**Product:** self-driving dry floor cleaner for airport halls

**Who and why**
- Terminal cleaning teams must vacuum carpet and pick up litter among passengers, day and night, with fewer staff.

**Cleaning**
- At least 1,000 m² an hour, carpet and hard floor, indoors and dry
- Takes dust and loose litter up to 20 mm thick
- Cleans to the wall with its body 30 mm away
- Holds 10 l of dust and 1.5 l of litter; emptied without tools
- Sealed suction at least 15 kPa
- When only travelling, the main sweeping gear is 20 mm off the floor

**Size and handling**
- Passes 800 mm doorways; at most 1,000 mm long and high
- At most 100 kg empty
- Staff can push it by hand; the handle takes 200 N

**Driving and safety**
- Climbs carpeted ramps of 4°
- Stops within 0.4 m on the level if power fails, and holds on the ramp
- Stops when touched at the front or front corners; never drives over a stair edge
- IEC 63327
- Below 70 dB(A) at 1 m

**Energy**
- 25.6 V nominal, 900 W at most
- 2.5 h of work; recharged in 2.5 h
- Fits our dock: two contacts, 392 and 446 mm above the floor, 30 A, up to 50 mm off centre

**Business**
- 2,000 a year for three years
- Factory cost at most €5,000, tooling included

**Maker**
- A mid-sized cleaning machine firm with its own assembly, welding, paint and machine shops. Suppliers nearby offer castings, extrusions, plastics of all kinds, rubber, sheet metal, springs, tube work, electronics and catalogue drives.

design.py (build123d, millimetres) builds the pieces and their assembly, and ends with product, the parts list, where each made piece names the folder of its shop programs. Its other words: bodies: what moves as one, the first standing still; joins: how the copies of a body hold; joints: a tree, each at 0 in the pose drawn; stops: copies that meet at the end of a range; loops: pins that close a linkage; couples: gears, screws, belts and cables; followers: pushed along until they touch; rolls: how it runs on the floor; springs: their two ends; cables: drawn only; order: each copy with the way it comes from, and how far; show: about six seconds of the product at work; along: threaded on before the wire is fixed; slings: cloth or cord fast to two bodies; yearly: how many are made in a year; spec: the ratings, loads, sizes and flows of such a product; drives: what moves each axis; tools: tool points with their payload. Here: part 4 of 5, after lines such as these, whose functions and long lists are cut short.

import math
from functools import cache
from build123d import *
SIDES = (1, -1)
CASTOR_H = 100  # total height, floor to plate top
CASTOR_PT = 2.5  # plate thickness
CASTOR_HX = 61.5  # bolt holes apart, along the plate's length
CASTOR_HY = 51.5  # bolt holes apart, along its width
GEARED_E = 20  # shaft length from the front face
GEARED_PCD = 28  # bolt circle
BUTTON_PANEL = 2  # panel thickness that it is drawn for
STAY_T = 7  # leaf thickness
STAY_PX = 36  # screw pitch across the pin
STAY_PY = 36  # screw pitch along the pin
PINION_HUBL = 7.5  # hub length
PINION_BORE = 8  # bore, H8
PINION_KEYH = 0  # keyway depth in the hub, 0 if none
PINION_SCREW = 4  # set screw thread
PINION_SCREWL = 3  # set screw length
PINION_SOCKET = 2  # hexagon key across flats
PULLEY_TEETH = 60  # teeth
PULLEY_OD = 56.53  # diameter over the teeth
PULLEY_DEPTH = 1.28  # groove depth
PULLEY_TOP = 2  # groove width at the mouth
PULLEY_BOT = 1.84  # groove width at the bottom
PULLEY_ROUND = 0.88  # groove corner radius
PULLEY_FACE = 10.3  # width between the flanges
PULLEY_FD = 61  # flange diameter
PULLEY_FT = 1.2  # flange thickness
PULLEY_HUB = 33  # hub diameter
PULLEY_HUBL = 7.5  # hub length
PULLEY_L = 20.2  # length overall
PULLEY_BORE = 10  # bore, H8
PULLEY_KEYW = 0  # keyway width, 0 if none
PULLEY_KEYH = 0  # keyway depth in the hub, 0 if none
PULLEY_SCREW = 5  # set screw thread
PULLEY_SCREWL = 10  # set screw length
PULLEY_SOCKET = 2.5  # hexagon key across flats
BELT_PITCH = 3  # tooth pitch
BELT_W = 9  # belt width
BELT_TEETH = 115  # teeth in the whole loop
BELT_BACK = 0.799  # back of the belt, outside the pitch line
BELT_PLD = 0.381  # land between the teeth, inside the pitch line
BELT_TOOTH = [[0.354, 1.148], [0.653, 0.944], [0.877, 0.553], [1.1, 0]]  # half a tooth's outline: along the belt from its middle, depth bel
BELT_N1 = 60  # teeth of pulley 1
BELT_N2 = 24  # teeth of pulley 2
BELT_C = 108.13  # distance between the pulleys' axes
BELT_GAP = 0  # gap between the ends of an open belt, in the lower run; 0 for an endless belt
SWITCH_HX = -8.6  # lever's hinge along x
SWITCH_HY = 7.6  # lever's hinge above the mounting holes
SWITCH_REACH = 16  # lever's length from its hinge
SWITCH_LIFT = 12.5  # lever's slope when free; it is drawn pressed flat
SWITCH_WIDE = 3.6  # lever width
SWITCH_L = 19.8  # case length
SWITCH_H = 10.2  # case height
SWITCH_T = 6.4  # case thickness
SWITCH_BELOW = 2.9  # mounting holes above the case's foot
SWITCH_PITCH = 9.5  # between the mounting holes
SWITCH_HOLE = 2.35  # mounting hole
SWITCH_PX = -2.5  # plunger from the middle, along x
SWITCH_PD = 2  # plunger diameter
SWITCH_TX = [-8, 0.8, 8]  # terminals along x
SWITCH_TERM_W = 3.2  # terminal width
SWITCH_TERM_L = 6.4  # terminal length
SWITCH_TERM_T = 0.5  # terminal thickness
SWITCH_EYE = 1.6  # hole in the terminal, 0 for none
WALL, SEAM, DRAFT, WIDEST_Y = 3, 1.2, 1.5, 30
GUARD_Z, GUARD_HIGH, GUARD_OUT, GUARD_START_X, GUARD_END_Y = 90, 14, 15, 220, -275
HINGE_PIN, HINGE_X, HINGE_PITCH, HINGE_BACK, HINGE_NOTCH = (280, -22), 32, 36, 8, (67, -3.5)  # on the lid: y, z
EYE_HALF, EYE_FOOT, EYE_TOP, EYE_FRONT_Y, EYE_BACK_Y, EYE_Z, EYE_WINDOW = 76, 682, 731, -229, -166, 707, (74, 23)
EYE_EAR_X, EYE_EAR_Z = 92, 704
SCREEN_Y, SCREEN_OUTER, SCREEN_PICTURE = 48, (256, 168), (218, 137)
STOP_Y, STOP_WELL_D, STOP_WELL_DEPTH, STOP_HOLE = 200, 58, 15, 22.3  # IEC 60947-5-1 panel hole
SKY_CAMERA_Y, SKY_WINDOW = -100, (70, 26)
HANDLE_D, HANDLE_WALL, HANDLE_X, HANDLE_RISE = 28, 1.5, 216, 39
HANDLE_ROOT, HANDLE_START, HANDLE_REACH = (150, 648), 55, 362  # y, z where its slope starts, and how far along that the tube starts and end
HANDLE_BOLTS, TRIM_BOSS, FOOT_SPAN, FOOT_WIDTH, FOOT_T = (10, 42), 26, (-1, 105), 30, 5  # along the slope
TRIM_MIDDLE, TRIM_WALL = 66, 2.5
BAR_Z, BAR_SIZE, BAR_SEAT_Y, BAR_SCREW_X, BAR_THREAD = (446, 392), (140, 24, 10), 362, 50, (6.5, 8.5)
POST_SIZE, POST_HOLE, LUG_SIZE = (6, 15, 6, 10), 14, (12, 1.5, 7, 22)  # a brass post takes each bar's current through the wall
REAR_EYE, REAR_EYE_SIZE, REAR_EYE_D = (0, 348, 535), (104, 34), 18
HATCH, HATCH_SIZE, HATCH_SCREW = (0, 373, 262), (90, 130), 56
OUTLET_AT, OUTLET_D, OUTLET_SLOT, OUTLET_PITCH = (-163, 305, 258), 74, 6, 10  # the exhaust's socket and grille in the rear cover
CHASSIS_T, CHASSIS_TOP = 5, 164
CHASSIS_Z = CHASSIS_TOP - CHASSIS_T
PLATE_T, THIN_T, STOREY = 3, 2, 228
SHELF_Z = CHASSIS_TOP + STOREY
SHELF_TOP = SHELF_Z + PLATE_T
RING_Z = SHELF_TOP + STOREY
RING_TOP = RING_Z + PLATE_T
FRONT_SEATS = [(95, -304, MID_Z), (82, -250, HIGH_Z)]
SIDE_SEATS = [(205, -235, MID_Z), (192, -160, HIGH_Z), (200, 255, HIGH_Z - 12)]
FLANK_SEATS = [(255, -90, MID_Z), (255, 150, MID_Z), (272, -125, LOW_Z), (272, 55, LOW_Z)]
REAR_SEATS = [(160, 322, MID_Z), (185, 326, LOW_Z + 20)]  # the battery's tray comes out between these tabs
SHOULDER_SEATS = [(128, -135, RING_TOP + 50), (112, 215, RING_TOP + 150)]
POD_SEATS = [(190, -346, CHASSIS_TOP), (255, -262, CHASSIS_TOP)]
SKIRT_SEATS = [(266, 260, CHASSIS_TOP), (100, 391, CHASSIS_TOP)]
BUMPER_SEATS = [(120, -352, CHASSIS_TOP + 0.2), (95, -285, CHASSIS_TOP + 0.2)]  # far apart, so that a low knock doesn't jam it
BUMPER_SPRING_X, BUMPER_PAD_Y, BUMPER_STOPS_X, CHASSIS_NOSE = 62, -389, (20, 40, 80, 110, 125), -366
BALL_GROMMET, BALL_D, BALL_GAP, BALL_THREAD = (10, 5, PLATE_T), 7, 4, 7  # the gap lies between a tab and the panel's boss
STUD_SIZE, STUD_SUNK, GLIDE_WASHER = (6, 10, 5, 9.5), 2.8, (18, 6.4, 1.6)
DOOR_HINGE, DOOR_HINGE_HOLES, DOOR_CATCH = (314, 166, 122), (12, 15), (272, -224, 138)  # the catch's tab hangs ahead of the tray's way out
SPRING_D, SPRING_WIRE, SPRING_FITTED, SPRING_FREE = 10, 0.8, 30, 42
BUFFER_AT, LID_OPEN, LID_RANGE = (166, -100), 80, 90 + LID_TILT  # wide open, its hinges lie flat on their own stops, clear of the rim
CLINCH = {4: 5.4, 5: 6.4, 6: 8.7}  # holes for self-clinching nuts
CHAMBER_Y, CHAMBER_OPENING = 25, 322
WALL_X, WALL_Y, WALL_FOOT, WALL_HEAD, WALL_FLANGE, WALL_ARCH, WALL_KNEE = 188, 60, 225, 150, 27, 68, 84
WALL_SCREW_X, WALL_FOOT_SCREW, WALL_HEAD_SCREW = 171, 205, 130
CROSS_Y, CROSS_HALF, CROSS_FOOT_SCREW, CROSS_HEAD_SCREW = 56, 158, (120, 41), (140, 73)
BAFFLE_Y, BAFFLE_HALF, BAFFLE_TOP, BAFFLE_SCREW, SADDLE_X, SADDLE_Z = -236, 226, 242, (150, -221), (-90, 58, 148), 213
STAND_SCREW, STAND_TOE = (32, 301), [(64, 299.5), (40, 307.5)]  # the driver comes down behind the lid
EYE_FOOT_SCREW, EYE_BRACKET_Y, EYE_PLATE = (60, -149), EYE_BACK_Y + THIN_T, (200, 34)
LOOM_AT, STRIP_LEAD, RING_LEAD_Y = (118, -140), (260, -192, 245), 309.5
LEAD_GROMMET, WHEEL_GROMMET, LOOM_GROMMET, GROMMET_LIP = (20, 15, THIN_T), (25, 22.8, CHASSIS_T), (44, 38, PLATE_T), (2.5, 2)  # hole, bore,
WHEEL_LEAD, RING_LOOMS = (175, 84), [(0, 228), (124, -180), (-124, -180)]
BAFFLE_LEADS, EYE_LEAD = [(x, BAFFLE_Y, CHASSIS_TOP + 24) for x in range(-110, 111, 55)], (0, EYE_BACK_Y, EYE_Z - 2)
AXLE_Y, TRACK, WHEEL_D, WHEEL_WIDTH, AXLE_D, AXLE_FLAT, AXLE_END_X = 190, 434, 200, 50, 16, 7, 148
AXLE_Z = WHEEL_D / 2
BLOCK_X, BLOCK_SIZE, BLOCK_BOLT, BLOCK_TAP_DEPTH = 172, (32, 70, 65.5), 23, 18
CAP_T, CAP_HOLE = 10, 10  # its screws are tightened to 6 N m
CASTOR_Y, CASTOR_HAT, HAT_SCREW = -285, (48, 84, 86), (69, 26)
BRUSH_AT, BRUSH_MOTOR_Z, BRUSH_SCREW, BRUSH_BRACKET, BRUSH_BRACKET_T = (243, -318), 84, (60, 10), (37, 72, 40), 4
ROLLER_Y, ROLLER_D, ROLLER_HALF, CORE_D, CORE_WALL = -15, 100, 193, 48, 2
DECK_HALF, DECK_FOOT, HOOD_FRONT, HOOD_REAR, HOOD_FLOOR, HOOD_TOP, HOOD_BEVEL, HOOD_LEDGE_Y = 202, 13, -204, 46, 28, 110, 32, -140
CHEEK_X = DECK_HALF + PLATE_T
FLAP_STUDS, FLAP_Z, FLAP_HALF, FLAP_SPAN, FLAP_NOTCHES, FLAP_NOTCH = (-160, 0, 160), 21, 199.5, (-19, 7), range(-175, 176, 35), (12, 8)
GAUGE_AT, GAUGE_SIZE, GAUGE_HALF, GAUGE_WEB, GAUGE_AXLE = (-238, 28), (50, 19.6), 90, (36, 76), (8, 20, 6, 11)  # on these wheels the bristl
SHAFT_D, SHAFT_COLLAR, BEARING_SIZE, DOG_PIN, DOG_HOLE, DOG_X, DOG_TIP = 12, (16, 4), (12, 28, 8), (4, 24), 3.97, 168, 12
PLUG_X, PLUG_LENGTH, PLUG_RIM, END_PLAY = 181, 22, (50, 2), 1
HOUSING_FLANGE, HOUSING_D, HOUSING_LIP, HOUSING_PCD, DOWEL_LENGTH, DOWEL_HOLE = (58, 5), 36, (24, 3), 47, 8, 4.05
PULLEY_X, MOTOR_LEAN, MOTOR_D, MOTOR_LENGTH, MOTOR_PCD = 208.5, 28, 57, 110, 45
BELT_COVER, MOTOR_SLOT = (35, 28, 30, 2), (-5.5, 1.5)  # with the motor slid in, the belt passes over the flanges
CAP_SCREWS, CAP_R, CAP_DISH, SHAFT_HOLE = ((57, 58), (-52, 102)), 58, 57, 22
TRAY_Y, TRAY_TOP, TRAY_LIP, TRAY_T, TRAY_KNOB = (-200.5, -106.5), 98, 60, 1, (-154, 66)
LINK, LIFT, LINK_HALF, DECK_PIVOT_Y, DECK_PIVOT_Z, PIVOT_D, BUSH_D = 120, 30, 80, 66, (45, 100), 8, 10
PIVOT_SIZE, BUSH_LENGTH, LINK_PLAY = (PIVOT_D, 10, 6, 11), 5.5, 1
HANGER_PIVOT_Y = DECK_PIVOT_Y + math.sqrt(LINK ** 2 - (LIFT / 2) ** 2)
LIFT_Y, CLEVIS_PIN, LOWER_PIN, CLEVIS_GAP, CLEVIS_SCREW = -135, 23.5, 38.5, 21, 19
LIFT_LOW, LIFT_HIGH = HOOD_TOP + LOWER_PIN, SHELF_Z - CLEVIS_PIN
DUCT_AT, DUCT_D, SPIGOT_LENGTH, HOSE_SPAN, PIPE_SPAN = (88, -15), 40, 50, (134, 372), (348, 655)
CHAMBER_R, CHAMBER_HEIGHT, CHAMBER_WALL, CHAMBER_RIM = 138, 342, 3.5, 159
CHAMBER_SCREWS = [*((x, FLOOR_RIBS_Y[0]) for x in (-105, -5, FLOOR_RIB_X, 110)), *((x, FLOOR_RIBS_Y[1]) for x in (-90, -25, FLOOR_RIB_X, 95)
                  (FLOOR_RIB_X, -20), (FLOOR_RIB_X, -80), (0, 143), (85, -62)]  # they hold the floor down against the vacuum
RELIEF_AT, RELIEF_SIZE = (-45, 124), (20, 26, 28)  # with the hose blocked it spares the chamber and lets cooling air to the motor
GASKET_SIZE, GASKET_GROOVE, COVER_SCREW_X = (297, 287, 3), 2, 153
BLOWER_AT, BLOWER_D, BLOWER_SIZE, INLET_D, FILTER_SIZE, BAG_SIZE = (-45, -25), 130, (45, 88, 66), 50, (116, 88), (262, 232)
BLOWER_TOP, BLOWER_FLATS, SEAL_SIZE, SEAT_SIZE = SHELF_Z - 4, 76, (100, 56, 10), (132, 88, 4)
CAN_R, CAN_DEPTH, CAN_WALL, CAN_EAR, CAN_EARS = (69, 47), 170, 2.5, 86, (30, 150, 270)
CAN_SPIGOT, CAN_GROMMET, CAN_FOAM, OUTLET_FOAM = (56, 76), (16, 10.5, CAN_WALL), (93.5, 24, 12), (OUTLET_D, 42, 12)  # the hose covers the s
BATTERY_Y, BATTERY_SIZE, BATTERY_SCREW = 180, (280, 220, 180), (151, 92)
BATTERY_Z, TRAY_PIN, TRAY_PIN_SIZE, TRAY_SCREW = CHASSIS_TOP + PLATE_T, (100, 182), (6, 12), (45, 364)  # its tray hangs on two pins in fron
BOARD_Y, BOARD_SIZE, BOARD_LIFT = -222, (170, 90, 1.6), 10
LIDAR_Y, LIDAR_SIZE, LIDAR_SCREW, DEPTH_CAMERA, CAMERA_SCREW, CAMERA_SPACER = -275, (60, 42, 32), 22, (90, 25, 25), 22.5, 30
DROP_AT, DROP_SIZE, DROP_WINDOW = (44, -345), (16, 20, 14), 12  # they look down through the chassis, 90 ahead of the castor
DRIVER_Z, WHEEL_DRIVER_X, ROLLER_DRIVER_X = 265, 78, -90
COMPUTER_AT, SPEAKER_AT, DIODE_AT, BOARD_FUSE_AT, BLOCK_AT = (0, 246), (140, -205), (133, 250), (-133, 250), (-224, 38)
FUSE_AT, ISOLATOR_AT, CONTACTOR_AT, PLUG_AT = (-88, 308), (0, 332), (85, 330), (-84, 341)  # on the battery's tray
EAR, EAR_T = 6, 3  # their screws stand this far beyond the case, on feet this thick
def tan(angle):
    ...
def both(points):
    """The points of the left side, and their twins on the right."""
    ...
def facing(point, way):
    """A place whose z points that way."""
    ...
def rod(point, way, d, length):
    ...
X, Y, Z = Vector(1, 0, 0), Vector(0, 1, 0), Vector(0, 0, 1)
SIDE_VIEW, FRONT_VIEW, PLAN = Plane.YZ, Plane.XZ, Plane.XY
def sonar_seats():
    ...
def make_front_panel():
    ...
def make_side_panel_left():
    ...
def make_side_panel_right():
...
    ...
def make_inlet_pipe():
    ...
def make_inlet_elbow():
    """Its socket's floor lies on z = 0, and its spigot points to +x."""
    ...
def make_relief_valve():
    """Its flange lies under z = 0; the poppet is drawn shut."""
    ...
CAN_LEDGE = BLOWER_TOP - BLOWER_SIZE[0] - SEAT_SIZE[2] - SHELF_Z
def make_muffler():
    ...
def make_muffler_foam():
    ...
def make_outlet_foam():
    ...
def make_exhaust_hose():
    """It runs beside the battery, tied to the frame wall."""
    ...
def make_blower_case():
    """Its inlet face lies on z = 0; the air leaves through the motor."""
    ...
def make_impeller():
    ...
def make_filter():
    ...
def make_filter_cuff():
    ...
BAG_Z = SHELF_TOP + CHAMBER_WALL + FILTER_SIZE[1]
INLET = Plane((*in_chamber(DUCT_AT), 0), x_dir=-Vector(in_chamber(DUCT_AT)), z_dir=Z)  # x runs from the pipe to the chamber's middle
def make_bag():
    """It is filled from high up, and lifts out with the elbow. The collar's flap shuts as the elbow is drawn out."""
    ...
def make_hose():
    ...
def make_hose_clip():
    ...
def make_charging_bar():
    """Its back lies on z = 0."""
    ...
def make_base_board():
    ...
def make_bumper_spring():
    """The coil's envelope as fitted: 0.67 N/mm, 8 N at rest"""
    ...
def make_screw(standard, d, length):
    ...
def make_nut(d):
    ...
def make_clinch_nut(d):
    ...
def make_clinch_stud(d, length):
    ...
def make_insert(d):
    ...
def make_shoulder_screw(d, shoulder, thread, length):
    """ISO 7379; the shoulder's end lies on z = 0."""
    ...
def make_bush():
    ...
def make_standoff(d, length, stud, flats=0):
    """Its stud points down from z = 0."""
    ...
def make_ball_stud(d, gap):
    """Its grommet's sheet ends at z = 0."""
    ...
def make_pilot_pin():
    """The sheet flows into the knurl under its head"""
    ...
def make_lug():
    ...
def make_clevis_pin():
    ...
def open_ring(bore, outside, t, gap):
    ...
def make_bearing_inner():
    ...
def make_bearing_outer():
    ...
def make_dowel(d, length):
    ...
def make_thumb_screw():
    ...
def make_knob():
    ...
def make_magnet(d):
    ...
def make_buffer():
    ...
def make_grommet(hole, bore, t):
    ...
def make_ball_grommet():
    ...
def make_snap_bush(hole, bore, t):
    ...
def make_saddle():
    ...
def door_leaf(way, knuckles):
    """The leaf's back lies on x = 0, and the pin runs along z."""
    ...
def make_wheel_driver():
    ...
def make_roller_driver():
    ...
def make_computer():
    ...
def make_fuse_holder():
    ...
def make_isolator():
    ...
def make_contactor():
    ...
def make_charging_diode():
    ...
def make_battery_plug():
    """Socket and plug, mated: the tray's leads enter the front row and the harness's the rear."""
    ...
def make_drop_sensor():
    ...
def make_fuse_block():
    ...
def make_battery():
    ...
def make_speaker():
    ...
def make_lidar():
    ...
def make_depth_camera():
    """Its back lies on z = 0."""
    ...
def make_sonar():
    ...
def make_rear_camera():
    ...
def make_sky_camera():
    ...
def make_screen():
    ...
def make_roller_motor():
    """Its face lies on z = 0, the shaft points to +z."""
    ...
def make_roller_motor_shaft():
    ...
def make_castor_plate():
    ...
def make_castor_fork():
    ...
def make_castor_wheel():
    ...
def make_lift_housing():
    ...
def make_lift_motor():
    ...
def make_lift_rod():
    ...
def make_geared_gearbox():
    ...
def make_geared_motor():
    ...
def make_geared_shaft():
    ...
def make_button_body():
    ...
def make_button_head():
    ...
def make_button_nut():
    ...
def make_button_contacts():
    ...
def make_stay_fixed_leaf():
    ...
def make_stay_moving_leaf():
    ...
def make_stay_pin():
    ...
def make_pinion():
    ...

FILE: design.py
def make_pinion_set_screws():
    with BuildPart() as screws:
        for turn, start in ((0, PINION_BORE / 2 + PINION_KEYH), (90, PINION_BORE / 2)):  # one bears on the key, if any, the other on the shaft
            with BuildSketch(Plane(Location((0, 0, PINION_HUBL / 2), (0, 0, turn)) * Location((start, 0, 0), (0, 90, 0)))):
                Circle(PINION_SCREW / 2)
            extrude(amount=PINION_SCREWL)
            with BuildSketch(Plane(Location((0, 0, PINION_HUBL / 2), (0, 0, turn)) * Location((start + PINION_SCREWL, 0, 0), (0, 90, 0)))):
                RegularPolygon(PINION_SOCKET / 2, 6, major_radius=False)
            extrude(amount=-PINION_SCREWL / 2, mode=Mode.SUBTRACT)
    return screws.part


def make_pulley():
    with BuildSketch() as groove:
        Polygon((0.3, PULLEY_TOP / 2), (-PULLEY_DEPTH, PULLEY_BOT / 2), (-PULLEY_DEPTH, -PULLEY_BOT / 2), (0.3, -PULLEY_TOP / 2), align=None)
        fillet(groove.vertices().sort_by(Axis.X)[:2], PULLEY_ROUND)
    with BuildPart() as pulley:
        with Locations((0, 0, PULLEY_HUBL)):
            Cylinder(PULLEY_OD / 2 - PULLEY_DEPTH - 0.4, PULLEY_L - PULLEY_HUBL, align=(Align.CENTER, Align.CENTER, Align.MIN))
        with Locations((0, 0, PULLEY_HUBL), (0, 0, PULLEY_L - PULLEY_FT)):
            Cylinder(PULLEY_FD / 2, PULLEY_FT, align=(Align.CENTER, Align.CENTER, Align.MIN))
        Cylinder(PULLEY_HUB / 2, PULLEY_HUBL, align=(Align.CENTER, Align.CENTER, Align.MIN))
        Cylinder(PULLEY_BORE / 2, 3 * PULLEY_L, mode=Mode.SUBTRACT)
        if PULLEY_KEYW:
            with Locations((PULLEY_BORE / 4 + PULLEY_KEYH / 2, 0, 0)):
                Box(PULLEY_BORE / 2 + PULLEY_KEYH, PULLEY_KEYW, 3 * PULLEY_L, mode=Mode.SUBTRACT)
        for turn in (0, 90):  # threaded holes for the set screws
            with Locations(Location((0, 0, PULLEY_HUBL / 2), (0, 0, turn)) * Location((0, 0, 0), (0, 90, 0))):
                Cylinder(PULLEY_SCREW / 2 + 0.03, PULLEY_HUB, align=(Align.CENTER, Align.CENTER, Align.MIN), mode=Mode.SUBTRACT)
        with BuildSketch(Plane.XY.offset(PULLEY_HUBL + PULLEY_FT)):
            Circle(PULLEY_OD / 2)
            Circle(PULLEY_OD / 2 - PULLEY_DEPTH - 0.4, mode=Mode.SUBTRACT)
            with PolarLocations(PULLEY_OD / 2, PULLEY_TEETH):
                add(groove.sketch, mode=Mode.SUBTRACT)
        extrude(amount=PULLEY_FACE)
    return pulley.part


def make_pulley_set_screws():
    with BuildPart() as screws:
        for turn, start in ((0, PULLEY_BORE / 2 + PULLEY_KEYH), (90, PULLEY_BORE / 2)):  # one bears on the key, if any, the other on the shaft
            with BuildSketch(Plane(Location((0, 0, PULLEY_HUBL / 2), (0, 0, turn)) * Location((start, 0, 0), (0, 90, 0)))):
                Circle(PULLEY_SCREW / 2)
            extrude(amount=PULLEY_SCREWL)
            with BuildSketch(Plane(Location((0, 0, PULLEY_HUBL / 2), (0, 0, turn)) * Location((start + PULLEY_SCREWL, 0, 0), (0, 90, 0)))):
                RegularPolygon(PULLEY_SOCKET / 2, 6, major_radius=False)
            extrude(amount=-PULLEY_SCREWL / 2, mode=Mode.SUBTRACT)
    return screws.part


def belt_point(s, h):
    # the point that lies s along the loop, clockwise from the top of pulley 1, and h outside the pitch line
    r1, r2 = BELT_N1 * BELT_PITCH / (2 * math.pi), BELT_N2 * BELT_PITCH / (2 * math.pi)
    a = math.asin((r1 - r2) / BELT_C)
    run = BELT_C * math.cos(a)
    if s < run:  # upper run
        return (r1 + h) * math.sin(a) + s * math.cos(a), (r1 + h) * math.cos(a) - s * math.sin(a)
    s -= run
    if s < r2 * (math.pi - 2 * a):  # round pulley 2
        t = math.pi / 2 - a - s / r2
        return BELT_C + (r2 + h) * math.cos(t), (r2 + h) * math.sin(t)
    s -= r2 * (math.pi - 2 * a)
    if s < run:  # lower run
        return BELT_C + (r2 + h) * math.sin(a) - s * math.cos(a), -(r2 + h) * math.cos(a) - s * math.sin(a)
    t = a - math.pi / 2 - (s - run) / r1  # round pulley 1
    return (r1 + h) * math.cos(t), (r1 + h) * math.sin(t)


def make_belt():
    half = [(u, -BELT_PLD - depth) for u, depth in BELT_TOOTH]
    inside = [belt_point((k + 0.5) * BELT_PITCH + u, h) for k in range(BELT_TEETH) for u, h in [(-u, h) for u, h in half[::-1]] + half]
    a = math.asin((BELT_N1 - BELT_N2) * BELT_PITCH / (2 * math.pi * BELT_C))
    r1, r2 = [n * BELT_PITCH / (2 * math.pi) + BELT_BACK for n in (BELT_N1, BELT_N2)]
    top1, top2 = (r1 * math.sin(a), r1 * math.cos(a)), (BELT_C + r2 * math.sin(a), r2 * math.cos(a))
    with BuildPart() as belt:
        with BuildLine(Plane.XY.offset(-BELT_W / 2)) as back:  # the smooth back
            Line(top1, top2)
            ThreePointArc(top2, (BELT_C + r2, 0), (top2[0], -top2[1]))
            Line((top2[0], -top2[1]), (top1[0], -top1[1]))
            ThreePointArc((top1[0], -top1[1]), (-r1, 0), top1)
        extrude(Face(back.wire(), [Wire.make_polygon([(x, y, -BELT_W / 2) for x, y in inside])]), amount=BELT_W, dir=(0, 0, 1))
        if BELT_GAP:  # the ends of an open belt
            with Locations((BELT_C / 2, -(r1 + r2) / 2, 0)):
                Box(BELT_GAP, r1 + r2 - 4 * BELT_BACK, BELT_W, mode=Mode.SUBTRACT)
    return belt.part


def make_switch_case():
    top = SWITCH_H - SWITCH_BELOW
    with BuildPart() as case:
        with Locations((0, top - SWITCH_H / 2, SWITCH_T / 2)):
            Box(SWITCH_L, SWITCH_H, SWITCH_T)
        chamfer(case.edges().filter_by(Axis.Z), 0.4)
        with Locations((-SWITCH_PITCH / 2, 0, SWITCH_T / 2), (SWITCH_PITCH / 2, 0, SWITCH_T / 2)):
            Cylinder(SWITCH_HOLE / 2, SWITCH_T, mode=Mode.SUBTRACT)
        with Locations((SWITCH_PX, top - 1.4, SWITCH_T / 2)):
            Box(SWITCH_PD + 0.9, 2.8, SWITCH_PD + 0.1, mode=Mode.SUBTRACT)  # the plunger's guide
        with Locations((SWITCH_HX, SWITCH_HY, SWITCH_T / 2)):
            Cylinder(0.65, SWITCH_WIDE + 0.2, mode=Mode.SUBTRACT)  # groove for the lever's hinge
        with BuildSketch(Plane.XY.offset(SWITCH_T - 1.2)):
            with Locations((0, top - SWITCH_H / 2)):
                Rectangle(SWITCH_L, SWITCH_H)
                Rectangle(SWITCH_L - 0.4, SWITCH_H - 0.4, mode=Mode.SUBTRACT)
        extrude(amount=0.15, mode=Mode.SUBTRACT)  # joint of case and cover
    return case.part


def make_switch_lever():
    foot = SWITCH_H - SWITCH_BELOW - 1 - (SWITCH_PX - SWITCH_HX) * tan(SWITCH_LIFT)
    with BuildPart() as lever:
        with Locations((SWITCH_HX, SWITCH_HY, SWITCH_T / 2)):
            Cylinder(0.6, SWITCH_WIDE)  # rolled end, the hinge
            with Locations((SWITCH_REACH / 2, 0, 0)):
                Box(SWITCH_REACH, 0.3, SWITCH_WIDE)
        add(rod((SWITCH_PX, foot, SWITCH_T / 2), Y, SWITCH_PD, SWITCH_HY - foot))  # the plunger, which follows the lever
    return lever.part


def make_switch_terminals():
    with BuildPart() as tabs:
        with Locations(*[(x, -SWITCH_BELOW - SWITCH_TERM_L / 2, SWITCH_T / 2) for x in SWITCH_TX]):
            Box(SWITCH_TERM_T, SWITCH_TERM_L, SWITCH_TERM_W)
        if SWITCH_EYE:
            with Locations(*[Location((x, -SWITCH_BELOW - SWITCH_TERM_L + 2.2, SWITCH_T / 2), (0, 90, 0)) for x in SWITCH_TX]):
                Cylinder(SWITCH_EYE / 2, 2, mode=Mode.SUBTRACT)
    return tabs.part


# ---- Where the copies sit. Twins alternate: left, right, left, right

HERE, FLIP = Location(), Rot(180, 0, 0)
HANDS = (Rot(0, 0, 0), Rot(0, 0, 180))


def placed(places, piece):
    return [place * piece for place in places]


def up(points, z):
    return [Pos(x, y, z) for x, y, *_ in points]


def down(points, z):
    return [place * FLIP for place in up(points, z)]


def outward(points, by=0, way=1):
    """Places on both sides that face away from the middle, or toward it."""
    return [facing((side * (x + by), y, z), X * side * way) for x, y, z in points for side in SIDES]


def lengthwise(points, way, by=0):
    return [facing(Vector(point) + way * by, way) for point in points]


def on_roller(x, way):
    return Plane((x, *ROLLER), x_dir=BELT_PLANE.x_dir, z_dir=way).location


def on_belt(points, z=0):
    return [BELT_PLANE.location * Pos(x, y, z) for x, y in points]


def within(outers, inners):
    return [outer * inner for inner in inners for outer in outers]


def twins(x, y, z):
    return [Pos(side * x, y, z) * hand for side, hand in zip(SIDES, HANDS)]


WHEELS, BLOCKS, BRUSHES = twins(TRACK / 2, AXLE_Y, AXLE_Z), twins(BLOCK_X, AXLE_Y, AXLE_Z), twins(*BRUSH_AT, 0)

BRAKES = [Plane((side * ((TRACK + WHEEL_WIDTH) / 2 + 0.5), AXLE_Y, AXLE_Z), x_dir=-Y, z_dir=X * side).location for side in SIDES]  # their levers lie behind the side doors
CAP_Z = AXLE_Z - AXLE_FLAT - CAP_T
BRUSH_SEATS = within(BRUSHES, [Pos(0, 0, BRUSH_MOTOR_Z)])
BRUSH_MOTORS = within(BRUSH_SEATS, [FLIP])
CASTOR_SEAT = Pos(0, CASTOR_Y, CASTOR_H)
CASTOR, CASTOR_BOLTS = CASTOR_SEAT * Rot(0, 0, -90), grid((0, CASTOR_Y), CASTOR_HY / 2, CASTOR_HX / 2)
WALLS = twins(WALL_X, WALL_Y, CHASSIS_TOP) + twins(WALL_X, WALL_Y, SHELF_TOP)
SWITCHES = [Pos(x, y, CHASSIS_TOP + SWITCH_T / 2) * Rot(0, 90 - 90 * side, 0) * Pos(0, 0, -SWITCH_T / 2) for (x, y), side in zip(SWITCHES_AT, SIDES)]
SPRING_SEATS = both([(BUMPER_SPRING_X, BUMPER_PAD_Y + SPRING_FITTED, CHASSIS_Z + CHASSIS_T / 2)])
DOOR_HINGES = [Pos(point) * Rot(0, 90 - 90 * side, 0) for point, side in zip(both([DOOR_HINGE]), SIDES)]
DOOR_HOLES = {way: [(DOOR_HINGE[0], *point) for point in grid((DOOR_HINGE[1] + way * DOOR_HINGE_HOLES[0], DOOR_HINGE[2]), 0, DOOR_HINGE_HOLES[1])] for way in SIDES}
LINKS = [Pos(0, DECK_PIVOT_Y, z) * Rot(math.degrees(math.asin(LIFT / 2 / LINK)), 0, 0) for z in DECK_PIVOT_Z]
DECK_PIVOTS, HANGER_PIVOTS = [(LINK_HALF, DECK_PIVOT_Y, z) for z in DECK_PIVOT_Z], [(LINK_HALF, HANGER_PIVOT_Y, z + LIFT / 2) for z in DECK_PIVOT_Z]
ACTUATOR = Plane((0, LIFT_Y, LIFT_HIGH), x_dir=Y, z_dir=-Z).location
LIFT_PINS = lengthwise([(0, LIFT_Y, z) for z in (LIFT_LOW, LIFT_HIGH)], X)
FLAPS = [RAMP.location, Plane((0, HOOD_REAR, FLAP_Z), x_dir=-X, z_dir=Y).location]
GAUGE_AXLES, HOUSINGS = [(GAUGE_HALF, *GAUGE_AT)], [on_roller(-side * DECK_HALF, X * side) for side in SIDES]
SHAFTS = [on_roller(-SHAFT_X, -X), on_roller(SHAFT_X, X)]
BEARINGS = [on_roller(side * (DECK_HALF - k * BEARING_SIZE[2]), X * side) for side in (-1, 1) for k in (2, 1)]
COVER_SCREWS, HANDLE_SCREWS = both([(COVER_SCREW_X, CHAMBER_Y)]), [on_slope(HANDLE_TAB_X, along) for along in HANDLE_BOLTS]
STUDS = down(both(BUMPER_SEATS), BUMPER_SEATS[0][2] + STUD_SUNK)
PULLEY_AT, PINION_AT = on_belt([(0, 0), (BELT_C, 0)], PULLEY_X - CHEEK_X)
ROLLER_MOTOR, = on_belt([(BELT_C, 0)], -PLATE_T)
TRAY_FACE = (CHEEK_X + 0.3, *TRAY_KNOB)
CHAMBER, BLOWER = Pos(0, CHAMBER_Y, SHELF_TOP), Pos(*BLOWER_AT, BLOWER_TOP)
COVER_Z = SHELF_TOP + CHAMBER_HEIGHT + GASKET_GROOVE
ELBOW = Pos(0, CHAMBER_Y, PIPE_SPAN[1]) * INLET.location
PANEL_SEATS, TRIM_SEATS = lengthwise(both(FRONT_SEATS), -Y) + outward(SIDE_SEATS), outward([on_slope(HANDLE_TAB_X, TRIM_BOSS)])
POSTS = [Plane((0, BAR_SEAT_Y, z), x_dir=X * side, z_dir=-Y).location for z, side in zip(BAR_Z, SIDES)]
BOARD_Z = SHELF_TOP + BOARD_LIFT
DRIVERS = [Plane((x, CROSS_Y, DRIVER_Z), x_dir=X, z_dir=-Y).location for x in (WHEEL_DRIVER_X, ROLLER_DRIVER_X)]
SADDLES = [(x, BAFFLE_Y, SADDLE_Z) for x in SADDLE_X]
FRONT_EYE = Plane((0, EYE_BACK_Y - CAMERA_SPACER, EYE_Z), x_dir=X, z_dir=-Y).location
EYE_SCREWS = [Pos(side * CAMERA_SCREW, 0, 0) * FLIP for side in SIDES]
STOP = LID_AT * Pos(0, STOP_Y, -STOP_WELL_DEPTH)
STAND_LEAVES = [Plane((side * HINGE_X, STAND_Y, HINGE_AT.Z), x_dir=Z, z_dir=-Y).location for side in SIDES]
LID_LEAVES = [LID_AT * Plane((side * HINGE_X, HINGE_PIN[0], HINGE_PIN[1] + HINGE_BACK), x_dir=-Y, z_dir=-Z).location for side in SIDES]
LEAF_HOLES = {way: up(grid((way * STAY_PX / 2, 0), 0, STAY_PY / 2), STAY_T + 0.32) for way in SIDES}

# Press-in nuts and studs: their places, by the sheet that takes them
PRESSED = {
    "Clinch nut M4": {
        "Shelf-1": down(SHELF_UNIT_SCREWS, SHELF_Z) + outward(FLANK_SEATS[:2], -PLATE_T, -1) + lengthwise(both(REAR_SEATS[:1]), -Y, PLATE_T),
        "Cross wall-1": lengthwise([(x, CROSS_Y, z) for x, z in DRIVER_SCREWS], Y, THIN_T),
        "Camera bracket-1": lengthwise(both([(EYE_EAR_X, EYE_BRACKET_Y, EYE_EAR_Z)]), Y, THIN_T)},
    "Clinch nut M5": {"Shelf-1": down(WALL_FEET, SHELF_Z), "Top ring-1": down(both(SHOULDER_SEATS), RING_Z), "Idler cheek-1": lengthwise([(DECK_HALF, *point) for point in CAP_SCREWS], -X)},
    "Clinch nut M6": {
        **{f"Frame wall-{k}": within([wall], down(grid((WALL_SCREW_X - WALL_X, 0), 0, WALL_HEAD_SCREW), STOREY - PLATE_T)) for k, wall in enumerate(WALLS, 1)},
        "Cross wall-1": down(both([CROSS_HEAD_SCREW]), SHELF_Z - THIN_T),
        "Top ring-1": down(both([EYE_FOOT_SCREW, STAND_SCREW]), RING_Z) + outward(HANDLE_SCREWS, -PLATE_T, -1),
        "Hinge stand-1": lengthwise(stand_screws(), Y, PLATE_T)},
    "Flap stud": {sheet: within([flap], up([(x, 0) for x in FLAP_STUDS], -THIN_T)) for sheet, flap in zip(("Ramp bar-1", "Hood-1"), FLAPS)},
    "Shelf stud": {"Shelf-1": down(MUFFLER_STUDS + CLEVIS_SCREWS, SHELF_TOP)},
    "Battery stud": {"Battery tray-1": up(BATTERY_STUDS, CHASSIS_TOP)},
    "Unit stud": {"Battery tray-1": up(UNIT_STUDS, CHASSIS_TOP)},
    "Pilot stud": {"Cross wall-1": lengthwise(TRAY_PINS, Y)},
}

# Screws by their job: standard, diameter, length and places. Each metric one has a locking patch, unless a lock nut holds it or it clamps a lug
SCREWS = {
    "Hanger screw": ("ISO7380", 5, 8, down(HANGER_SCREWS, CHASSIS_Z - PLATE_T)),
    "Lower clevis screw": ("ISO7380", 5, 12, up(CLEVIS_SCREWS, HOOD_TOP + THIN_T)),
    "Housing screw": ("ISO7380", 4, 8, on_belt(HOUSING_SCREWS)),
    "End cap screw": ("ISO7380", 4, 8, within([on_roller(CHEEK_X, X)], up(HOUSING_SCREWS, 0))),
    "Roller motor screw": ("ISO7380", 4, 8, on_belt(MOTOR_SCREWS)),
    "Belt cover screw": ("ISO7380", 3, 6, on_belt(BELT_COVER_SCREWS, BELT_COVER[3])),
    "Tray knob screw": ("ISO7380", 5, 8, lengthwise([TRAY_FACE], -X)),
    "Laser screw": ("ISO7380", 4, 12, down(grid((0, LIDAR_Y), LIDAR_SCREW, 0), CHASSIS_Z)),
    "Castor bolt": ("ISO7380", 8, 16, down(CASTOR_BOLTS, CASTOR_H - CASTOR_PT)),
    "Castor bracket screw": ("ISO7380", 5, 8, down(grid((0, CASTOR_Y), *HAT_SCREW), CHASSIS_Z - PLATE_T)),
    "Axle block screw": ("ISO4762", 8, 20, up(BLOCK_BOLTS, CHASSIS_TOP)),
    "Axle cap screw": ("ISO4762", 8, 25, down(BLOCK_BOLTS, CAP_Z)),
    "Brush motor screw": ("ISO7380", 3, 10, within(BRUSH_SEATS, down(circle((0, 0), GEARED_PCD / 2, range(45, 360, 90)), -BRUSH_BRACKET_T))),
    "Brush bracket screw": ("ISO7380", 5, 10, down(BRUSH_SCREWS, CHASSIS_Z - BRUSH_BRACKET_T)),
    "Switch screw": ("ISO4762", 2, 10, up(SWITCH_SCREWS, CHASSIS_TOP + SWITCH_T)),
    "Pod screw": ("TAPPING", 4.2, 16, down(both(POD_SEATS), CHASSIS_Z)),
    "Drop sensor screw": ("ISO7380", 3, 8, up(DROP_SCREWS, CHASSIS_TOP + EAR_T)),
    "Battery screw": ("ISO7380", 5, 8, up(both([TRAY_SCREW]), BATTERY_Z)),
    "Power unit screw": ("ISO7380", 4, 8, up(POWER_SCREWS, CHASSIS_TOP + EAR_T)),
    "Lower wall screw": ("ISO7380", 5, 8, up(WALL_FEET, CHASSIS_TOP + PLATE_T) + up(both([CROSS_FOOT_SCREW]), CHASSIS_TOP + THIN_T)),
    "Driver screw": ("ISO7380", 4, 8, lengthwise([(x, CROSS_Y, z) for x, z in DRIVER_SCREWS], -Y, EAR_T)),
    "Saddle screw": ("TAPPING", 4.2, 13, lengthwise(SADDLES, Y, THIN_T)),
    "Baffle screw": ("ISO7380", 5, 8, up(both([BAFFLE_SCREW]), CHASSIS_TOP + THIN_T)),
    "Chamber screw": ("TAPPING", 4.2, 13, down(CHAMBER_SCREWS, SHELF_Z)),
    "Shelf screw": ("ISO7380", 6, 12, up(WALL_HEADS + both([CROSS_HEAD_SCREW]), SHELF_TOP)),
    "Shelf unit screw": ("ISO7380", 4, 10, up(SHELF_UNIT_SCREWS, SHELF_TOP + EAR_T)),
    "Board screw": ("ISO7380", 3, 6, up(BOARD_POSTS, BOARD_Z + BOARD_SIZE[2])),
    "Upper wall screw": ("ISO7380", 5, 10, up(WALL_FEET, SHELF_TOP + PLATE_T)),
    "Ring screw": ("ISO7380", 6, 12, up(WALL_HEADS, RING_TOP)),
    "Down camera screw": ("ISO7380", 3, 8, within([DOWN_SEAT.offset(-PLATE_T).location], EYE_SCREWS)),
    "Camera bracket screw": ("ISO7380", 6, 12, up(both([EYE_FOOT_SCREW]), RING_TOP + THIN_T)),
    "Stand screw": ("ISO7380", 6, 12, up(both([STAND_SCREW]), RING_TOP + PLATE_T)),
    "Shoulder screw": ("ISO7380", 5, 10, lengthwise(both(SHOULDER_SEATS), Z, WALL)),
    "Handle screw": ("ISO7380", 6, 12, outward(HANDLE_SCREWS, FOOT_T)),
    "Front camera screw": ("ISO7380", 3, 6, within([FRONT_EYE * Pos(0, 0, -CAMERA_SPACER - THIN_T)], EYE_SCREWS)),
    "Camera housing screw": ("ISO7380", 4, 10, lengthwise(both([(EYE_EAR_X, EYE_BACK_Y, EYE_EAR_Z)]), -Y, TRIM_WALL)),
    "Lid leaf screw": ("ISO10642", 6, 16, within(LID_LEAVES, LEAF_HOLES[1])),
    "Stand leaf screw": ("ISO10642", 6, 16, within(STAND_LEAVES, LEAF_HOLES[-1])),
    "Flank screw": ("ISO7380", 4, 10, outward(FLANK_SEATS, WALL)),
    "Charging bar screw": ("ISO7380", 5, 8, lengthwise(both([(BAR_SCREW_X, BAR_SEAT_Y, z) for z in BAR_Z]), -Y, WALL)),
    "Lug screw": ("ISO7380", 6, 10, within(POSTS, [Pos(0, 0, POST_SIZE[1] + LUG_SIZE[1])])),
    "Rear cover screw": ("ISO7380", 4, 10, lengthwise(both(REAR_SEATS), Y, WALL)),
    "Hatch screw": ("TAPPING", 4.2, 13, lengthwise(hatch_screws(), Y, WALL)),
    "Skirt screw": ("TAPPING", 4.2, 16, down(both(SKIRT_SEATS), CHASSIS_Z)),
    "Door screw": ("ISO7380", 3, 8, outward(DOOR_HOLES[-1], THIN_T)),
    "Door hinge screw": ("ISO7380", 3, 6, outward(DOOR_HOLES[1], THIN_T)),
}


def pressed(name, piece):
    return placed([place for places in PRESSED[name].values() for place in places], piece)


def fitted(job):
    *size, places = SCREWS[job]
    return placed(places, make_screw(*size))


if __name__ == "__main__":
    assembly = Compound(children=[
        HERE * make_chassis(),  # Chassis-1
        *placed(WALLS, make_frame_wall()),  # Frame wall
        HERE * make_cross_wall(),  # Cross wall-1
        HERE * make_slot_baffle(),  # Slot baffle-1
        HERE * make_shelf(),  # Shelf-1
        HERE * make_top_ring(),  # Top ring-1
        HERE * make_hinge_stand(),  # Hinge stand-1
        HERE * make_camera_bracket(),  # Camera bracket-1
        FRONT_EYE * Pos(0, 0, -CAMERA_SPACER - THIN_T) * make_camera_plate(),  # Camera plate-1
        HERE * make_battery_tray(),  # Battery tray-1
        *pressed("Clinch nut M4", make_clinch_nut(4)),  # Clinch nut M4
        *pressed("Clinch nut M5", make_clinch_nut(5)),  # Clinch nut M5
        *pressed("Clinch nut M6", make_clinch_nut(6)),  # Clinch nut M6
        *pressed("Flap stud", make_clinch_stud(4, 12)),  # Flap stud
        *pressed("Shelf stud", make_clinch_stud(5, 15)),  # Shelf stud
        *pressed("Battery stud", make_clinch_stud(5, 15)),  # Battery stud
        *pressed("Unit stud", make_clinch_stud(4, 12)),  # Unit stud
        *pressed("Pilot stud", make_pilot_pin()),  # Pilot stud
        *placed(up(both(SHOULDER_SEATS[:1]), RING_TOP), make_standoff(5, SHOULDER_SEATS[0][2] - RING_TOP, 8)),  # Short pillar
        *placed(up(both(SHOULDER_SEATS[1:]), RING_TOP), make_standoff(5, SHOULDER_SEATS[1][2] - RING_TOP, 8)),  # Long pillar

        HERE * make_front_panel(),  # Front panel-1
        HERE * make_side_panel_left(),  # Side panel left-1
        HERE * make_side_panel_right(),  # Side panel right-1
        *placed(PANEL_SEATS, make_ball_stud(4.2, BALL_GAP)),  # Panel ball stud
        *placed(TRIM_SEATS, make_ball_stud(5, FOOT_T)),  # Trim ball stud
        *placed(PANEL_SEATS + TRIM_SEATS, make_ball_grommet()),  # Ball grommet
        HERE * make_flank_left(),  # Flank left-1
        HERE * make_flank_right(),  # Flank right-1
        HERE * make_light_strip_left(),  # Light strip left-1
        HERE * make_light_strip_right(),  # Light strip right-1
        HERE * make_light_guide_left(),  # Light guide left-1
        HERE * make_light_guide_right(),  # Light guide right-1
        HERE * make_rear_cover(),  # Rear cover-1
        Plane(HATCH, x_dir=X, z_dir=Y).location * make_hatch(),  # Hatch-1
        *placed([Plane((0, BAR_SEAT_Y, z), x_dir=X, z_dir=Y).location for z in BAR_Z], make_charging_bar()),  # Charging bar
        *placed(POSTS, make_standoff(*POST_SIZE)),  # Terminal post
        *placed(within(POSTS, [Pos(0, 0, POST_SIZE[1])]), make_lug()),  # Cable lug
        HERE * make_shoulder(),  # Shoulder-1
        HERE * make_light_ring(),  # Light ring-1
        *placed([facing(on_deck(x, y), -DECK.z_dir) for x, y in both([BUFFER_AT])], make_buffer()),  # Lid buffer
        Pos(on_slope(0, HANDLE_START)) * Rot(HANDLE_RISE, 0, 0) * make_handle(),  # Handle-1
        *placed([SLOPE.offset(x).location for x in (HANDLE_TAB_X, -HANDLE_TAB_X - FOOT_T)], make_handle_foot()),  # Handle foot
        HERE * make_handle_trim_left(),  # Handle trim left-1
        HERE * make_handle_trim_right(),  # Handle trim right-1
        *placed(outward([on_slope(HANDLE_TAB_X, TRIM_BOSS)], FOOT_T, -1), make_insert(5)),  # Trim insert
        HERE * make_camera_housing(),  # Camera housing-1
        Plane((0, EYE_FRONT_Y + TRIM_WALL, EYE_Z), x_dir=X, z_dir=Y).location * make_camera_window(),  # Camera window-1
        LID_AT * make_lid(),  # Lid-1
        LID_AT * make_lid_glass(),  # Lid glass-1
        *placed([LID_AT * Pos(seat) * FLIP for seat in hinge_seats()], make_insert(6)),  # Lid insert
        *placed(STAND_LEAVES, make_stay_fixed_leaf()),  # Lid hinge fixed leaf
        *placed(STAND_LEAVES, make_stay_pin()),  # Lid hinge pin
        *placed(LID_LEAVES, make_stay_moving_leaf()),  # Lid hinge moving leaf

        HERE * make_bumper(),  # Bumper-1
        *placed(STUDS, make_insert(5)),  # Bumper insert
        *placed(STUDS, make_shoulder_screw(*STUD_SIZE)),  # Bumper stud
        *placed(within(STUDS, [Pos(0, 0, STUD_SIZE[1] - GLIDE_WASHER[2])]), flat_ring(*GLIDE_WASHER)),  # Bumper washer
        *placed(lengthwise(SPRING_SEATS, -Y), make_bumper_spring()),  # Bumper spring
        *placed(SWITCHES, make_switch_case()),  # Bumper switch case
        *placed(SWITCHES, make_switch_lever()),  # Bumper switch lever
        *placed(SWITCHES, make_switch_terminals()),  # Bumper switch terminals
        HERE * make_pod_left(),  # Pod left-1
        HERE * make_pod_right(),  # Pod right-1
        *placed([Pos(0, 0, GUARD_Z) * Rot(0, turn, 0) for turn in (0, 180)], make_pod_guard()),  # Pod guard
        HERE * make_door_left(),  # Door left-1
        HERE * make_door_right(),  # Door right-1
        *placed(DOOR_HINGES, door_leaf(1, ((-25, -15), (-5, 5), (15, 25)))),  # Door hinge fixed leaf
        *placed(DOOR_HINGES, door_leaf(-1, ((-14.8, -5.2), (5.2, 14.8)))),  # Door hinge moving leaf
        *placed(outward(DOOR_HOLES[-1], 0.1 - WALL, -1), make_nut(3)),  # Door nut
        *placed(outward([DOOR_CATCH]), make_magnet(10)),  # Door magnet
        HERE * make_rear_skirt(),  # Rear skirt-1

        *placed(BLOCKS, make_axle_block()),  # Axle block
        *placed(twins(BLOCK_X, AXLE_Y, CAP_Z), make_axle_cap()),  # Axle cap
        *placed(WHEELS, make_hub_stator()),  # Wheel stator
        *placed(WHEELS, make_hub_rotor()),  # Wheel rotor
        *placed(WHEELS, make_tyre()),  # Tyre
        *placed(BRAKES, make_wheel_brake()),  # Wheel brake
        CASTOR_SEAT * make_castor_bracket(),  # Castor bracket-1
        CASTOR * make_castor_plate(),  # Castor plate-1
        CASTOR * make_castor_fork(),  # Castor fork-1
        CASTOR * make_castor_wheel(),  # Castor wheel-1
        *placed(up(CASTOR_BOLTS, CASTOR_H + PLATE_T), make_nut(8)),  # Castor nut
        *placed(BRUSH_SEATS, make_brush_bracket()),  # Brush bracket
        *placed(BRUSH_MOTORS, make_geared_gearbox()),  # Brush gearbox
        *placed(BRUSH_MOTORS, make_geared_motor()),  # Brush motor
        *placed(BRUSH_MOTORS, make_geared_shaft()),  # Brush shaft
        *placed(BRUSHES, make_brush_hub()),  # Brush hub
        *placed(within(BRUSH_MOTORS, [Pos(0, 0, GEARED_E)]), make_magnet(6)),  # Brush magnet
        *placed(within(BRUSHES, tuft_places()), make_tuft()),  # Tuft

        HERE * make_link_hanger(),  # Link hanger-1
        *placed(LINKS, make_link()),  # Link
        *placed(outward(DECK_PIVOTS + HANGER_PIVOTS, LINK_PLAY), make_bush()),  # Link bush
        *placed(outward(DECK_PIVOTS + HANGER_PIVOTS), make_shoulder_screw(*PIVOT_SIZE)),  # Link pivot
        *placed(outward(DECK_PIVOTS + HANGER_PIVOTS, -PLATE_T, -1), make_nut(6)),  # Link nut
        ACTUATOR * make_lift_housing(),  # Lift housing-1
        ACTUATOR * make_lift_motor(),  # Lift motor-1
        ACTUATOR * Pos(0, 0, LIFT) * make_lift_rod(),  # Lift rod-1
        Pos(0, LIFT_Y, SHELF_Z) * FLIP * make_clevis(),  # Clevis-1
        Pos(0, LIFT_Y, HOOD_TOP) * make_lower_clevis(),  # Lower clevis-1
        *placed(down(CLEVIS_SCREWS, HOOD_TOP - THIN_T) + down(CLEVIS_SCREWS, SHELF_Z - THIN_T), make_nut(5)),  # Clevis nut
        *placed(LIFT_PINS, make_clevis_pin()),  # Clevis pin
        *placed(within(LIFT_PINS, [Pos(0, 0, -13.5)]), open_ring(5, 11, 0.7, 4.1)),  # Clevis clip
        HERE * make_hood(),  # Hood-1
        HERE * make_drive_cheek(),  # Drive cheek-1
        HERE * make_idler_cheek(),  # Idler cheek-1
        HERE * make_link_bracket(),  # Link bracket-1
        Pos(*DUCT_AT, HOOD_TOP - THIN_T) * make_spigot(),  # Spigot-1
        FLAPS[0] * Pos(0, 0, -THIN_T) * make_ramp_bar(),  # Ramp bar-1
        HERE * make_gauge_bracket(),  # Gauge bracket-1
        *placed(outward(GAUGE_AXLES, (GAUGE_AXLE[1] - GAUGE_SIZE[1]) / 2), make_gauge_wheel()),  # Gauge wheel
        *placed(outward(GAUGE_AXLES), make_shoulder_screw(*GAUGE_AXLE)),  # Gauge axle
        *placed(outward(GAUGE_AXLES, -PLATE_T, -1), make_nut(6)),  # Gauge nut
        FLAPS[0] * make_front_flap(),  # Front flap-1
        FLAPS[1] * make_rear_flap(),  # Rear flap-1
        *placed([SIDE_VIEW.offset(x).location * Pos(*ROLLER) for x in (-DECK_HALF, CHEEK_X + WALL)], make_side_skirt()),  # Side skirt
        *placed(within(FLAPS, up([(x, 0) for x in FLAP_STUDS], 2 * THIN_T)), make_nut(4)),  # Flap nut
        *placed(within(FLAPS, [Pos(0, 0, THIN_T)]), make_flap_bar()),  # Flap bar
        *placed(HOUSINGS, make_bearing_housing()),  # Bearing housing
        *placed(within(HOUSINGS, up(HOUSING_DOWELS, -PLATE_T)), make_dowel(DOG_PIN[0], DOWEL_LENGTH)),  # Housing dowel
        *placed(BEARINGS, make_bearing_outer()),  # Bearing outer ring
        *placed(BEARINGS, make_bearing_inner()),  # Bearing inner ring
        SHAFTS[0] * make_drive_shaft(),  # Drive shaft-1
        SHAFTS[1] * make_idler_shaft(),  # Idler shaft-1
        *placed(within(SHAFTS, [Pos(-DOG_PIN[1] / 2, 0, DOG_TIP) * Rot(0, 90, 0)]), make_dowel(*DOG_PIN)),  # Dog pin
        *placed(within(BEARINGS[1::2], [Pos(0, 0, BEARING_SIZE[2] + 0.05)]), open_ring(11.5, 16, 1, 3.3)),  # Circlip
        on_roller(-ROLLER_HALF, X) * make_roller_core(),  # Roller core-1
        on_roller(0, X) * make_bristles(),  # Roller bristles-1
        *placed([on_roller(side * PLUG_X, -X * side) for side in SIDES], make_roller_plug()),  # Roller plug
        HERE * make_end_cap(),  # End cap-1
        *placed(lengthwise([(CHEEK_X, *point) for point in CAP_SCREWS], X, WALL) + up(COVER_SCREWS, COVER_Z + CHAMBER_WALL), make_thumb_screw()),  # Thumb screw
        ROLLER_MOTOR * make_roller_motor(),  # Roller motor-1
        ROLLER_MOTOR * make_roller_motor_shaft(),  # Roller motor shaft-1
        PINION_AT * make_pinion(),  # Pinion-1
        PINION_AT * make_pinion_set_screws(),  # Pinion set screws-1
        PULLEY_AT * make_pulley(),  # Pulley-1
        PULLEY_AT * make_pulley_set_screws(),  # Pulley set screws-1
        PULLEY_AT * Pos(0, 0, PULLEY_HUBL + PULLEY_FT + PULLEY_FACE / 2) * make_belt(),  # Belt-1
        BELT_PLANE.location * make_belt_cover(),  # Belt cover-1
        HERE * make_tray(),  # Tray-1
        facing(Vector(TRAY_FACE) + X * TRAY_T, X) * make_knob(),  # Tray knob-1
        facing((-CHEEK_X, *TRAY_KNOB), X) * make_magnet(10),  # Tray magnet-1

        Pos(*DUCT_AT, HOSE_SPAN[0]) * make_hose(),  # Hose-1
        *placed([*(Pos(*DUCT_AT, z) for z in (HOSE_SPAN[0] + 6, HOSE_SPAN[1] - 15)), Plane((BLOWER_AT[0] - CAN_SPIGOT[0] - 5, BLOWER_AT[1], OUTLET_AT[2]), x_dir=-Y, z_dir=-X).location], make_hose_clip()),  # Hose clip
        Pos(*DUCT_AT, PIPE_SPAN[0]) * make_inlet_pipe(),  # Inlet pipe-1
        ELBOW * make_inlet_elbow(),  # Inlet elbow-1
        CHAMBER * make_chamber(),  # Chamber-1
        Pos(*RELIEF_AT, SHELF_TOP) * make_relief_valve(),  # Relief valve-1
        Pos(*BLOWER_AT, SHELF_TOP + CHAMBER_WALL) * make_filter(),  # Filter-1
        Pos(*BLOWER_AT, SHELF_TOP + CHAMBER_WALL) * make_filter_cuff(),  # Filter cuff-1
        Pos(0, CHAMBER_Y, BAG_Z) * make_bag(),  # Bag-1
        *placed(up(COVER_SCREWS, SHELF_TOP + CHAMBER_HEIGHT), make_insert(5)),  # Chamber insert
        Pos(0, CHAMBER_Y, COVER_Z - GASKET_SIZE[2]) * make_cover_gasket(),  # Cover gasket-1
        Pos(0, CHAMBER_Y, COVER_Z) * make_chamber_cover(),  # Chamber cover-1
        Pos(*BLOWER_AT, SHELF_TOP - SEAL_SIZE[2]) * make_blower_seal(),  # Blower seal-1
        BLOWER * make_blower_case(),  # Blower case-1
        BLOWER * make_impeller(),  # Impeller-1
        Pos(*BLOWER_AT, SHELF_Z + CAN_LEDGE) * make_blower_seat(),  # Blower seat-1
        Pos(*BLOWER_AT, SHELF_Z) * make_muffler(),  # Muffler-1
        *placed(down(MUFFLER_STUDS, SHELF_Z - WALL), make_nut(5)),  # Muffler nut
        Pos(*BLOWER_AT, SHELF_Z - CAN_DEPTH) * make_muffler_foam(),  # Muffler foam-1

        Pos(*BLOWER_AT, SHELF_Z - CAN_DEPTH) * make_grommet(*CAN_GROMMET),  # Blower grommet-1
        HERE * make_exhaust_hose(),  # Exhaust hose-1
        facing(OUTLET_AT, Y) * make_outlet_foam(),  # Outlet foam-1

        Pos(0, BATTERY_Y, BATTERY_Z) * make_battery(),  # Battery-1
        *placed(up(BATTERY_STUDS, BATTERY_Z + EAR_T), make_nut(5)),  # Battery nut
        *placed(up(UNIT_STUDS, BATTERY_Z + EAR_T), make_nut(4)),  # Unit nut
        Pos(*PLUG_AT, BATTERY_Z) * make_battery_plug(),  # Battery plug-1
        Pos(*FUSE_AT, BATTERY_Z) * make_fuse_holder(),  # Main fuse-1
        Pos(*BOARD_FUSE_AT, SHELF_TOP) * Rot(0, 0, 90) * make_fuse_holder(),  # Board fuse-1
        Pos(*ISOLATOR_AT, BATTERY_Z) * make_isolator(),  # Isolator-1
        Pos(*CONTACTOR_AT, BATTERY_Z) * make_contactor(),  # Contactor-1
        Pos(*DIODE_AT, SHELF_TOP) * Rot(0, 0, 90) * make_charging_diode(),  # Charging diode-1
        Pos(*BLOCK_AT, CHASSIS_TOP) * Rot(0, 0, 90) * make_fuse_block(),  # Fuse block-1
        DRIVERS[0] * make_wheel_driver(),  # Wheel driver-1
        DRIVERS[1] * make_roller_driver(),  # Roller driver-1
        Pos(*COMPUTER_AT, SHELF_TOP) * make_computer(),  # Computer-1
        *placed(up(BOARD_POSTS, SHELF_TOP), make_standoff(3, BOARD_LIFT, 6)),  # Board standoff
        Pos(0, BOARD_Y, BOARD_Z) * make_base_board(),  # Base board-1
        Pos(*SPEAKER_AT, SHELF_TOP) * make_speaker(),  # Speaker-1
        Pos(0, LIDAR_Y, CHASSIS_TOP) * make_lidar(),  # Laser scanner-1
        *placed(up(both([DROP_AT]), CHASSIS_TOP), make_drop_sensor()),  # Drop sensor
        *placed([FRONT_EYE, DOWN_SEAT.location], make_depth_camera()),  # Depth camera
        *placed(within([FRONT_EYE], EYE_SCREWS), make_standoff(3, CAMERA_SPACER, 6)),  # Camera standoff
        *placed(lengthwise(sonar_seats(), -Y) + outward(side_sonar_seats()), make_sonar()),  # Sonar
        facing(REAR_EYE, Y) * make_rear_camera(),  # Rear camera-1
        LID_AT * Pos(0, SKY_CAMERA_Y, 0) * make_sky_camera(),  # Sky camera-1
        LID_AT * Pos(0, SCREEN_Y, 0) * make_screen(),  # Screen-1
        STOP * make_button_body(),  # Stop button body-1
        STOP * make_button_head(),  # Stop button head-1
        STOP * Pos(0, 0, BUTTON_PANEL - WALL) * make_button_nut(),  # Stop button nut-1
        STOP * make_button_contacts(),  # Stop button contacts-1
        *placed([Plane(point, x_dir=X, z_dir=-Y).location for point in SADDLES], make_saddle()),  # Cable saddle
        *placed(lengthwise([*BAFFLE_LEADS, EYE_LEAD], -Y), make_grommet(*LEAD_GROMMET)),  # Lead grommet
        *placed(up(both([WHEEL_LEAD]), CHASSIS_TOP), make_snap_bush(*WHEEL_GROMMET)),  # Wheel grommet
        *placed(up(both([LOOM_AT]), SHELF_TOP) + up(RING_LOOMS, RING_TOP), make_grommet(*LOOM_GROMMET)),  # Loom grommet

        *fitted("Hanger screw"),  # Hanger screw
        *fitted("Lower clevis screw"),  # Lower clevis screw
        *fitted("Housing screw"),  # Housing screw
        *fitted("End cap screw"),  # End cap screw
        *fitted("Roller motor screw"),  # Roller motor screw
        *fitted("Belt cover screw"),  # Belt cover screw
        *fitted("Tray knob screw"),  # Tray knob screw
        *fitted("Laser screw"),  # Laser screw
        *fitted("Castor bolt"),  # Castor bolt
        *fitted("Castor bracket screw"),  # Castor bracket screw
        *fitted("Axle block screw"),  # Axle block screw
        *fitted("Axle cap screw"),  # Axle cap screw
        *fitted("Brush motor screw"),  # Brush motor screw
        *fitted("Brush bracket screw"),  # Brush bracket screw
        *fitted("Switch screw"),  # Switch screw
        *fitted("Pod screw"),  # Pod screw
        *fitted("Drop sensor screw"),  # Drop sensor screw
        *fitted("Battery screw"),  # Battery screw
        *fitted("Power unit screw"),  # Power unit screw
        *fitted("Lower wall screw"),  # Lower wall screw
        *fitted("Driver screw"),  # Driver screw
        *fitted("Saddle screw"),  # Saddle screw
        *fitted("Baffle screw"),  # Baffle screw
        *fitted("Chamber screw"),  # Chamber screw
        *fitted("Shelf screw"),  # Shelf screw
        *fitted("Shelf unit screw"),  # Shelf unit screw
        *fitted("Board screw"),  # Board screw
        *fitted("Upper wall screw"),  # Upper wall screw
        *fitted("Ring screw"),  # Ring screw
        *fitted("Down camera screw"),  # Down camera screw
        *fitted("Camera bracket screw"),  # Camera bracket screw
        *fitted("Stand screw"),  # Stand screw
        *fitted("Shoulder screw"),  # Shoulder screw
        *fitted("Handle screw"),  # Handle screw
        *fitted("Front camera screw"),  # Front camera screw
        *fitted("Camera housing screw"),  # Camera housing screw
        *fitted("Lid leaf screw"),  # Lid leaf screw
        *fitted("Stand leaf screw"),  # Stand leaf screw
        *fitted("Flank screw"),  # Flank screw
        *fitted("Charging bar screw"),  # Charging bar screw
        *fitted("Lug screw"),  # Lug screw
        *fitted("Rear cover screw"),  # Rear cover screw
        *fitted("Hatch screw"),  # Hatch screw
        *fitted("Skirt screw"),  # Skirt screw
        *fitted("Door screw"),  # Door screw
        *fitted("Door hinge screw"),  # Door hinge screw
    ])


# ---- The product

WHITE, DARK, BLACK, BLUE, COATED, ZINC = "white plastic", "#2b2d31 plastic", "black plastic", "#2848e8 plastic", "black paint", "zinc steel"
MADE = {
    ("ABS", WHITE): "Front panel, Side panel left, Side panel right",
    ("ABS", DARK): "Flank left, Flank right, Rear cover, Hatch, Shoulder, Lid, Camera housing, Handle trim left, Handle trim right, Bumper, Pod left, Pod right, Door left, Door right, Rear skirt",
    ("ABS", BLACK): "Belt cover, Muffler",
    ("ABS", "grey plastic"): "Chamber, Chamber cover, End cap, Roller plug",
    ("PA6-GF30", "grey plastic"): "Brush hub",
    ("PVC", "grey plastic"): "Roller core, Inlet pipe",
    ("acrylic", "#14161a plastic"): "Lid glass",
    ("acrylic", "clear"): "Camera window",
    ("mild steel S235", COATED): "Chassis, Frame wall, Cross wall, Slot baffle, Shelf, Top ring, Hinge stand, Camera bracket, Camera plate, Battery tray, Handle, Handle foot, "
                                 "Hood, Drive cheek, Idler cheek, Ramp bar, Link bracket, Gauge bracket, Spigot",
    ("mild steel S235", ZINC): "Axle cap, Castor bracket, Brush bracket, Link hanger, Link, Clevis, Lower clevis, Flap bar",
    ("stainless steel 430", "stainless steel"): "Tray",
    ("stainless steel 303", "stainless steel"): "Drive shaft, Idler shaft",
    ("spring steel", ZINC): "Bumper spring",
    ("aluminium 6061-T6", "aluminium"): "Axle block, Bearing housing",
    ("brass C360", "nickel"): "Charging bar",
    ("rubber NR", "red rubber"): "Front flap, Rear flap, Side skirt",
    ("rubber EPDM", "black rubber"): "Blower seat",
    ("foam", "black foam"): "Cover gasket, Blower seal, Muffler foam, Outlet foam",
    ("FR4", "green plastic"): "Base board",
}


def thread(d, start, end, male=False):
    return {"male": male, "d": d, "pitch": {3: 0.5, 4: 0.7, 4.2: -1.4, 5: 0.8, 6: 1, 22: 1.5}[d], "from": list(start), "to": list(end)}


def tapped(d, points, depth):
    return {"threads": [thread(d, (x, y, 0), (x, y, depth)) for x, y in points]}


def set_screws(d, bore, reach, male):
    return {"threads": [thread(d, way * bore / 2 + Z * PULLEY_HUBL / 2, way * reach + Z * PULLEY_HUBL / 2, male) for way in (X, Y)]}


def unit(name, *parts):
    """The pieces of one bought unit: name, material, finish, grams and further words of each."""
    return {part: {"bought": name, "material": material, "finish": finish, "grams": grams, **dict(*more)} for part, material, finish, grams, *more in parts}


def pillar(part, d, length, stud, grams, metal="steel", finish=ZINC):
    ends = [thread(d, (0, 0, 0), (0, 0, -stud), True), thread(d, (0, 0, length), (0, 0, length - min(12, length - 2)))]
    return unit(f"{metal} hexagon standoff M{d} x {length}, male and female", (part, metal, finish, grams, {"threads": ends}))


def ball_stud(part, d, gap, name):
    return unit(f"ball stud {BALL_D} mm, {name}", (part, "steel", ZINC, 3, {"threads": [thread(d, (0, 0, gap), (0, 0, gap + BALL_THREAD), True)]}))


def grommet(part, hole, bore, t, grams):
    return unit(f"rubber grommet for a {hole} mm hole, {hole} x {bore}, {t} mm panel", (part, "rubber", "black rubber", grams, {"flexible": True}))


def stud(d, length):
    return {"threads": [thread(d, (0, 0, 0), (0, 0, -length), True)]}


STOCK = {**{f"Clinch nut M{d}": f"CLINCH M{d}" for d in CLINCH}, "Flap stud": "STUD M4x12", "Shelf stud": "STUD M5x15", "Flap nut": "ISO10511 M4", "Muffler nut": "ISO7040 M5", "Chamber insert": "INSERT M5x8",
         "Lid insert": "INSERT M6x8", "Bumper insert": "INSERT M5x8", "Trim insert": "INSERT M5x8", "Lid buffer": "FOOT 10x3", "Door nut": "ISO4032 M3", "Castor nut": "ISO7040 M8", "Link nut": "ISO7040 M6", "Clevis nut": "ISO7040 M5",
         "Door magnet": "MAGNET 10x3", "Tray magnet": "MAGNET 10x3", "Brush magnet": "MAGNET 6x3", "Clevis clip": "DIN6799 5", "Dog pin": "ISO2338 4x24", "Housing dowel": "ISO2338 4x8",
         "Gauge nut": "ISO7040 M6", "Battery stud": "STUD M5x15", "Battery nut": "ISO7040 M5", "Unit stud": "STUD M4x12", "Unit nut": "ISO10511 M4",
         **{job: f"{standard} {'M' * (standard != 'TAPPING')}{d}x{length}" for job, (standard, d, length, _) in SCREWS.items()}}
PIECES = {
    **{name: {"folder": name.lower().replace(" ", "_"), "material": material, "finish": finish} for (material, finish), names in MADE.items() for name in names.split(", ")},
    **{name: {"bought": size} for name, size in STOCK.items()},
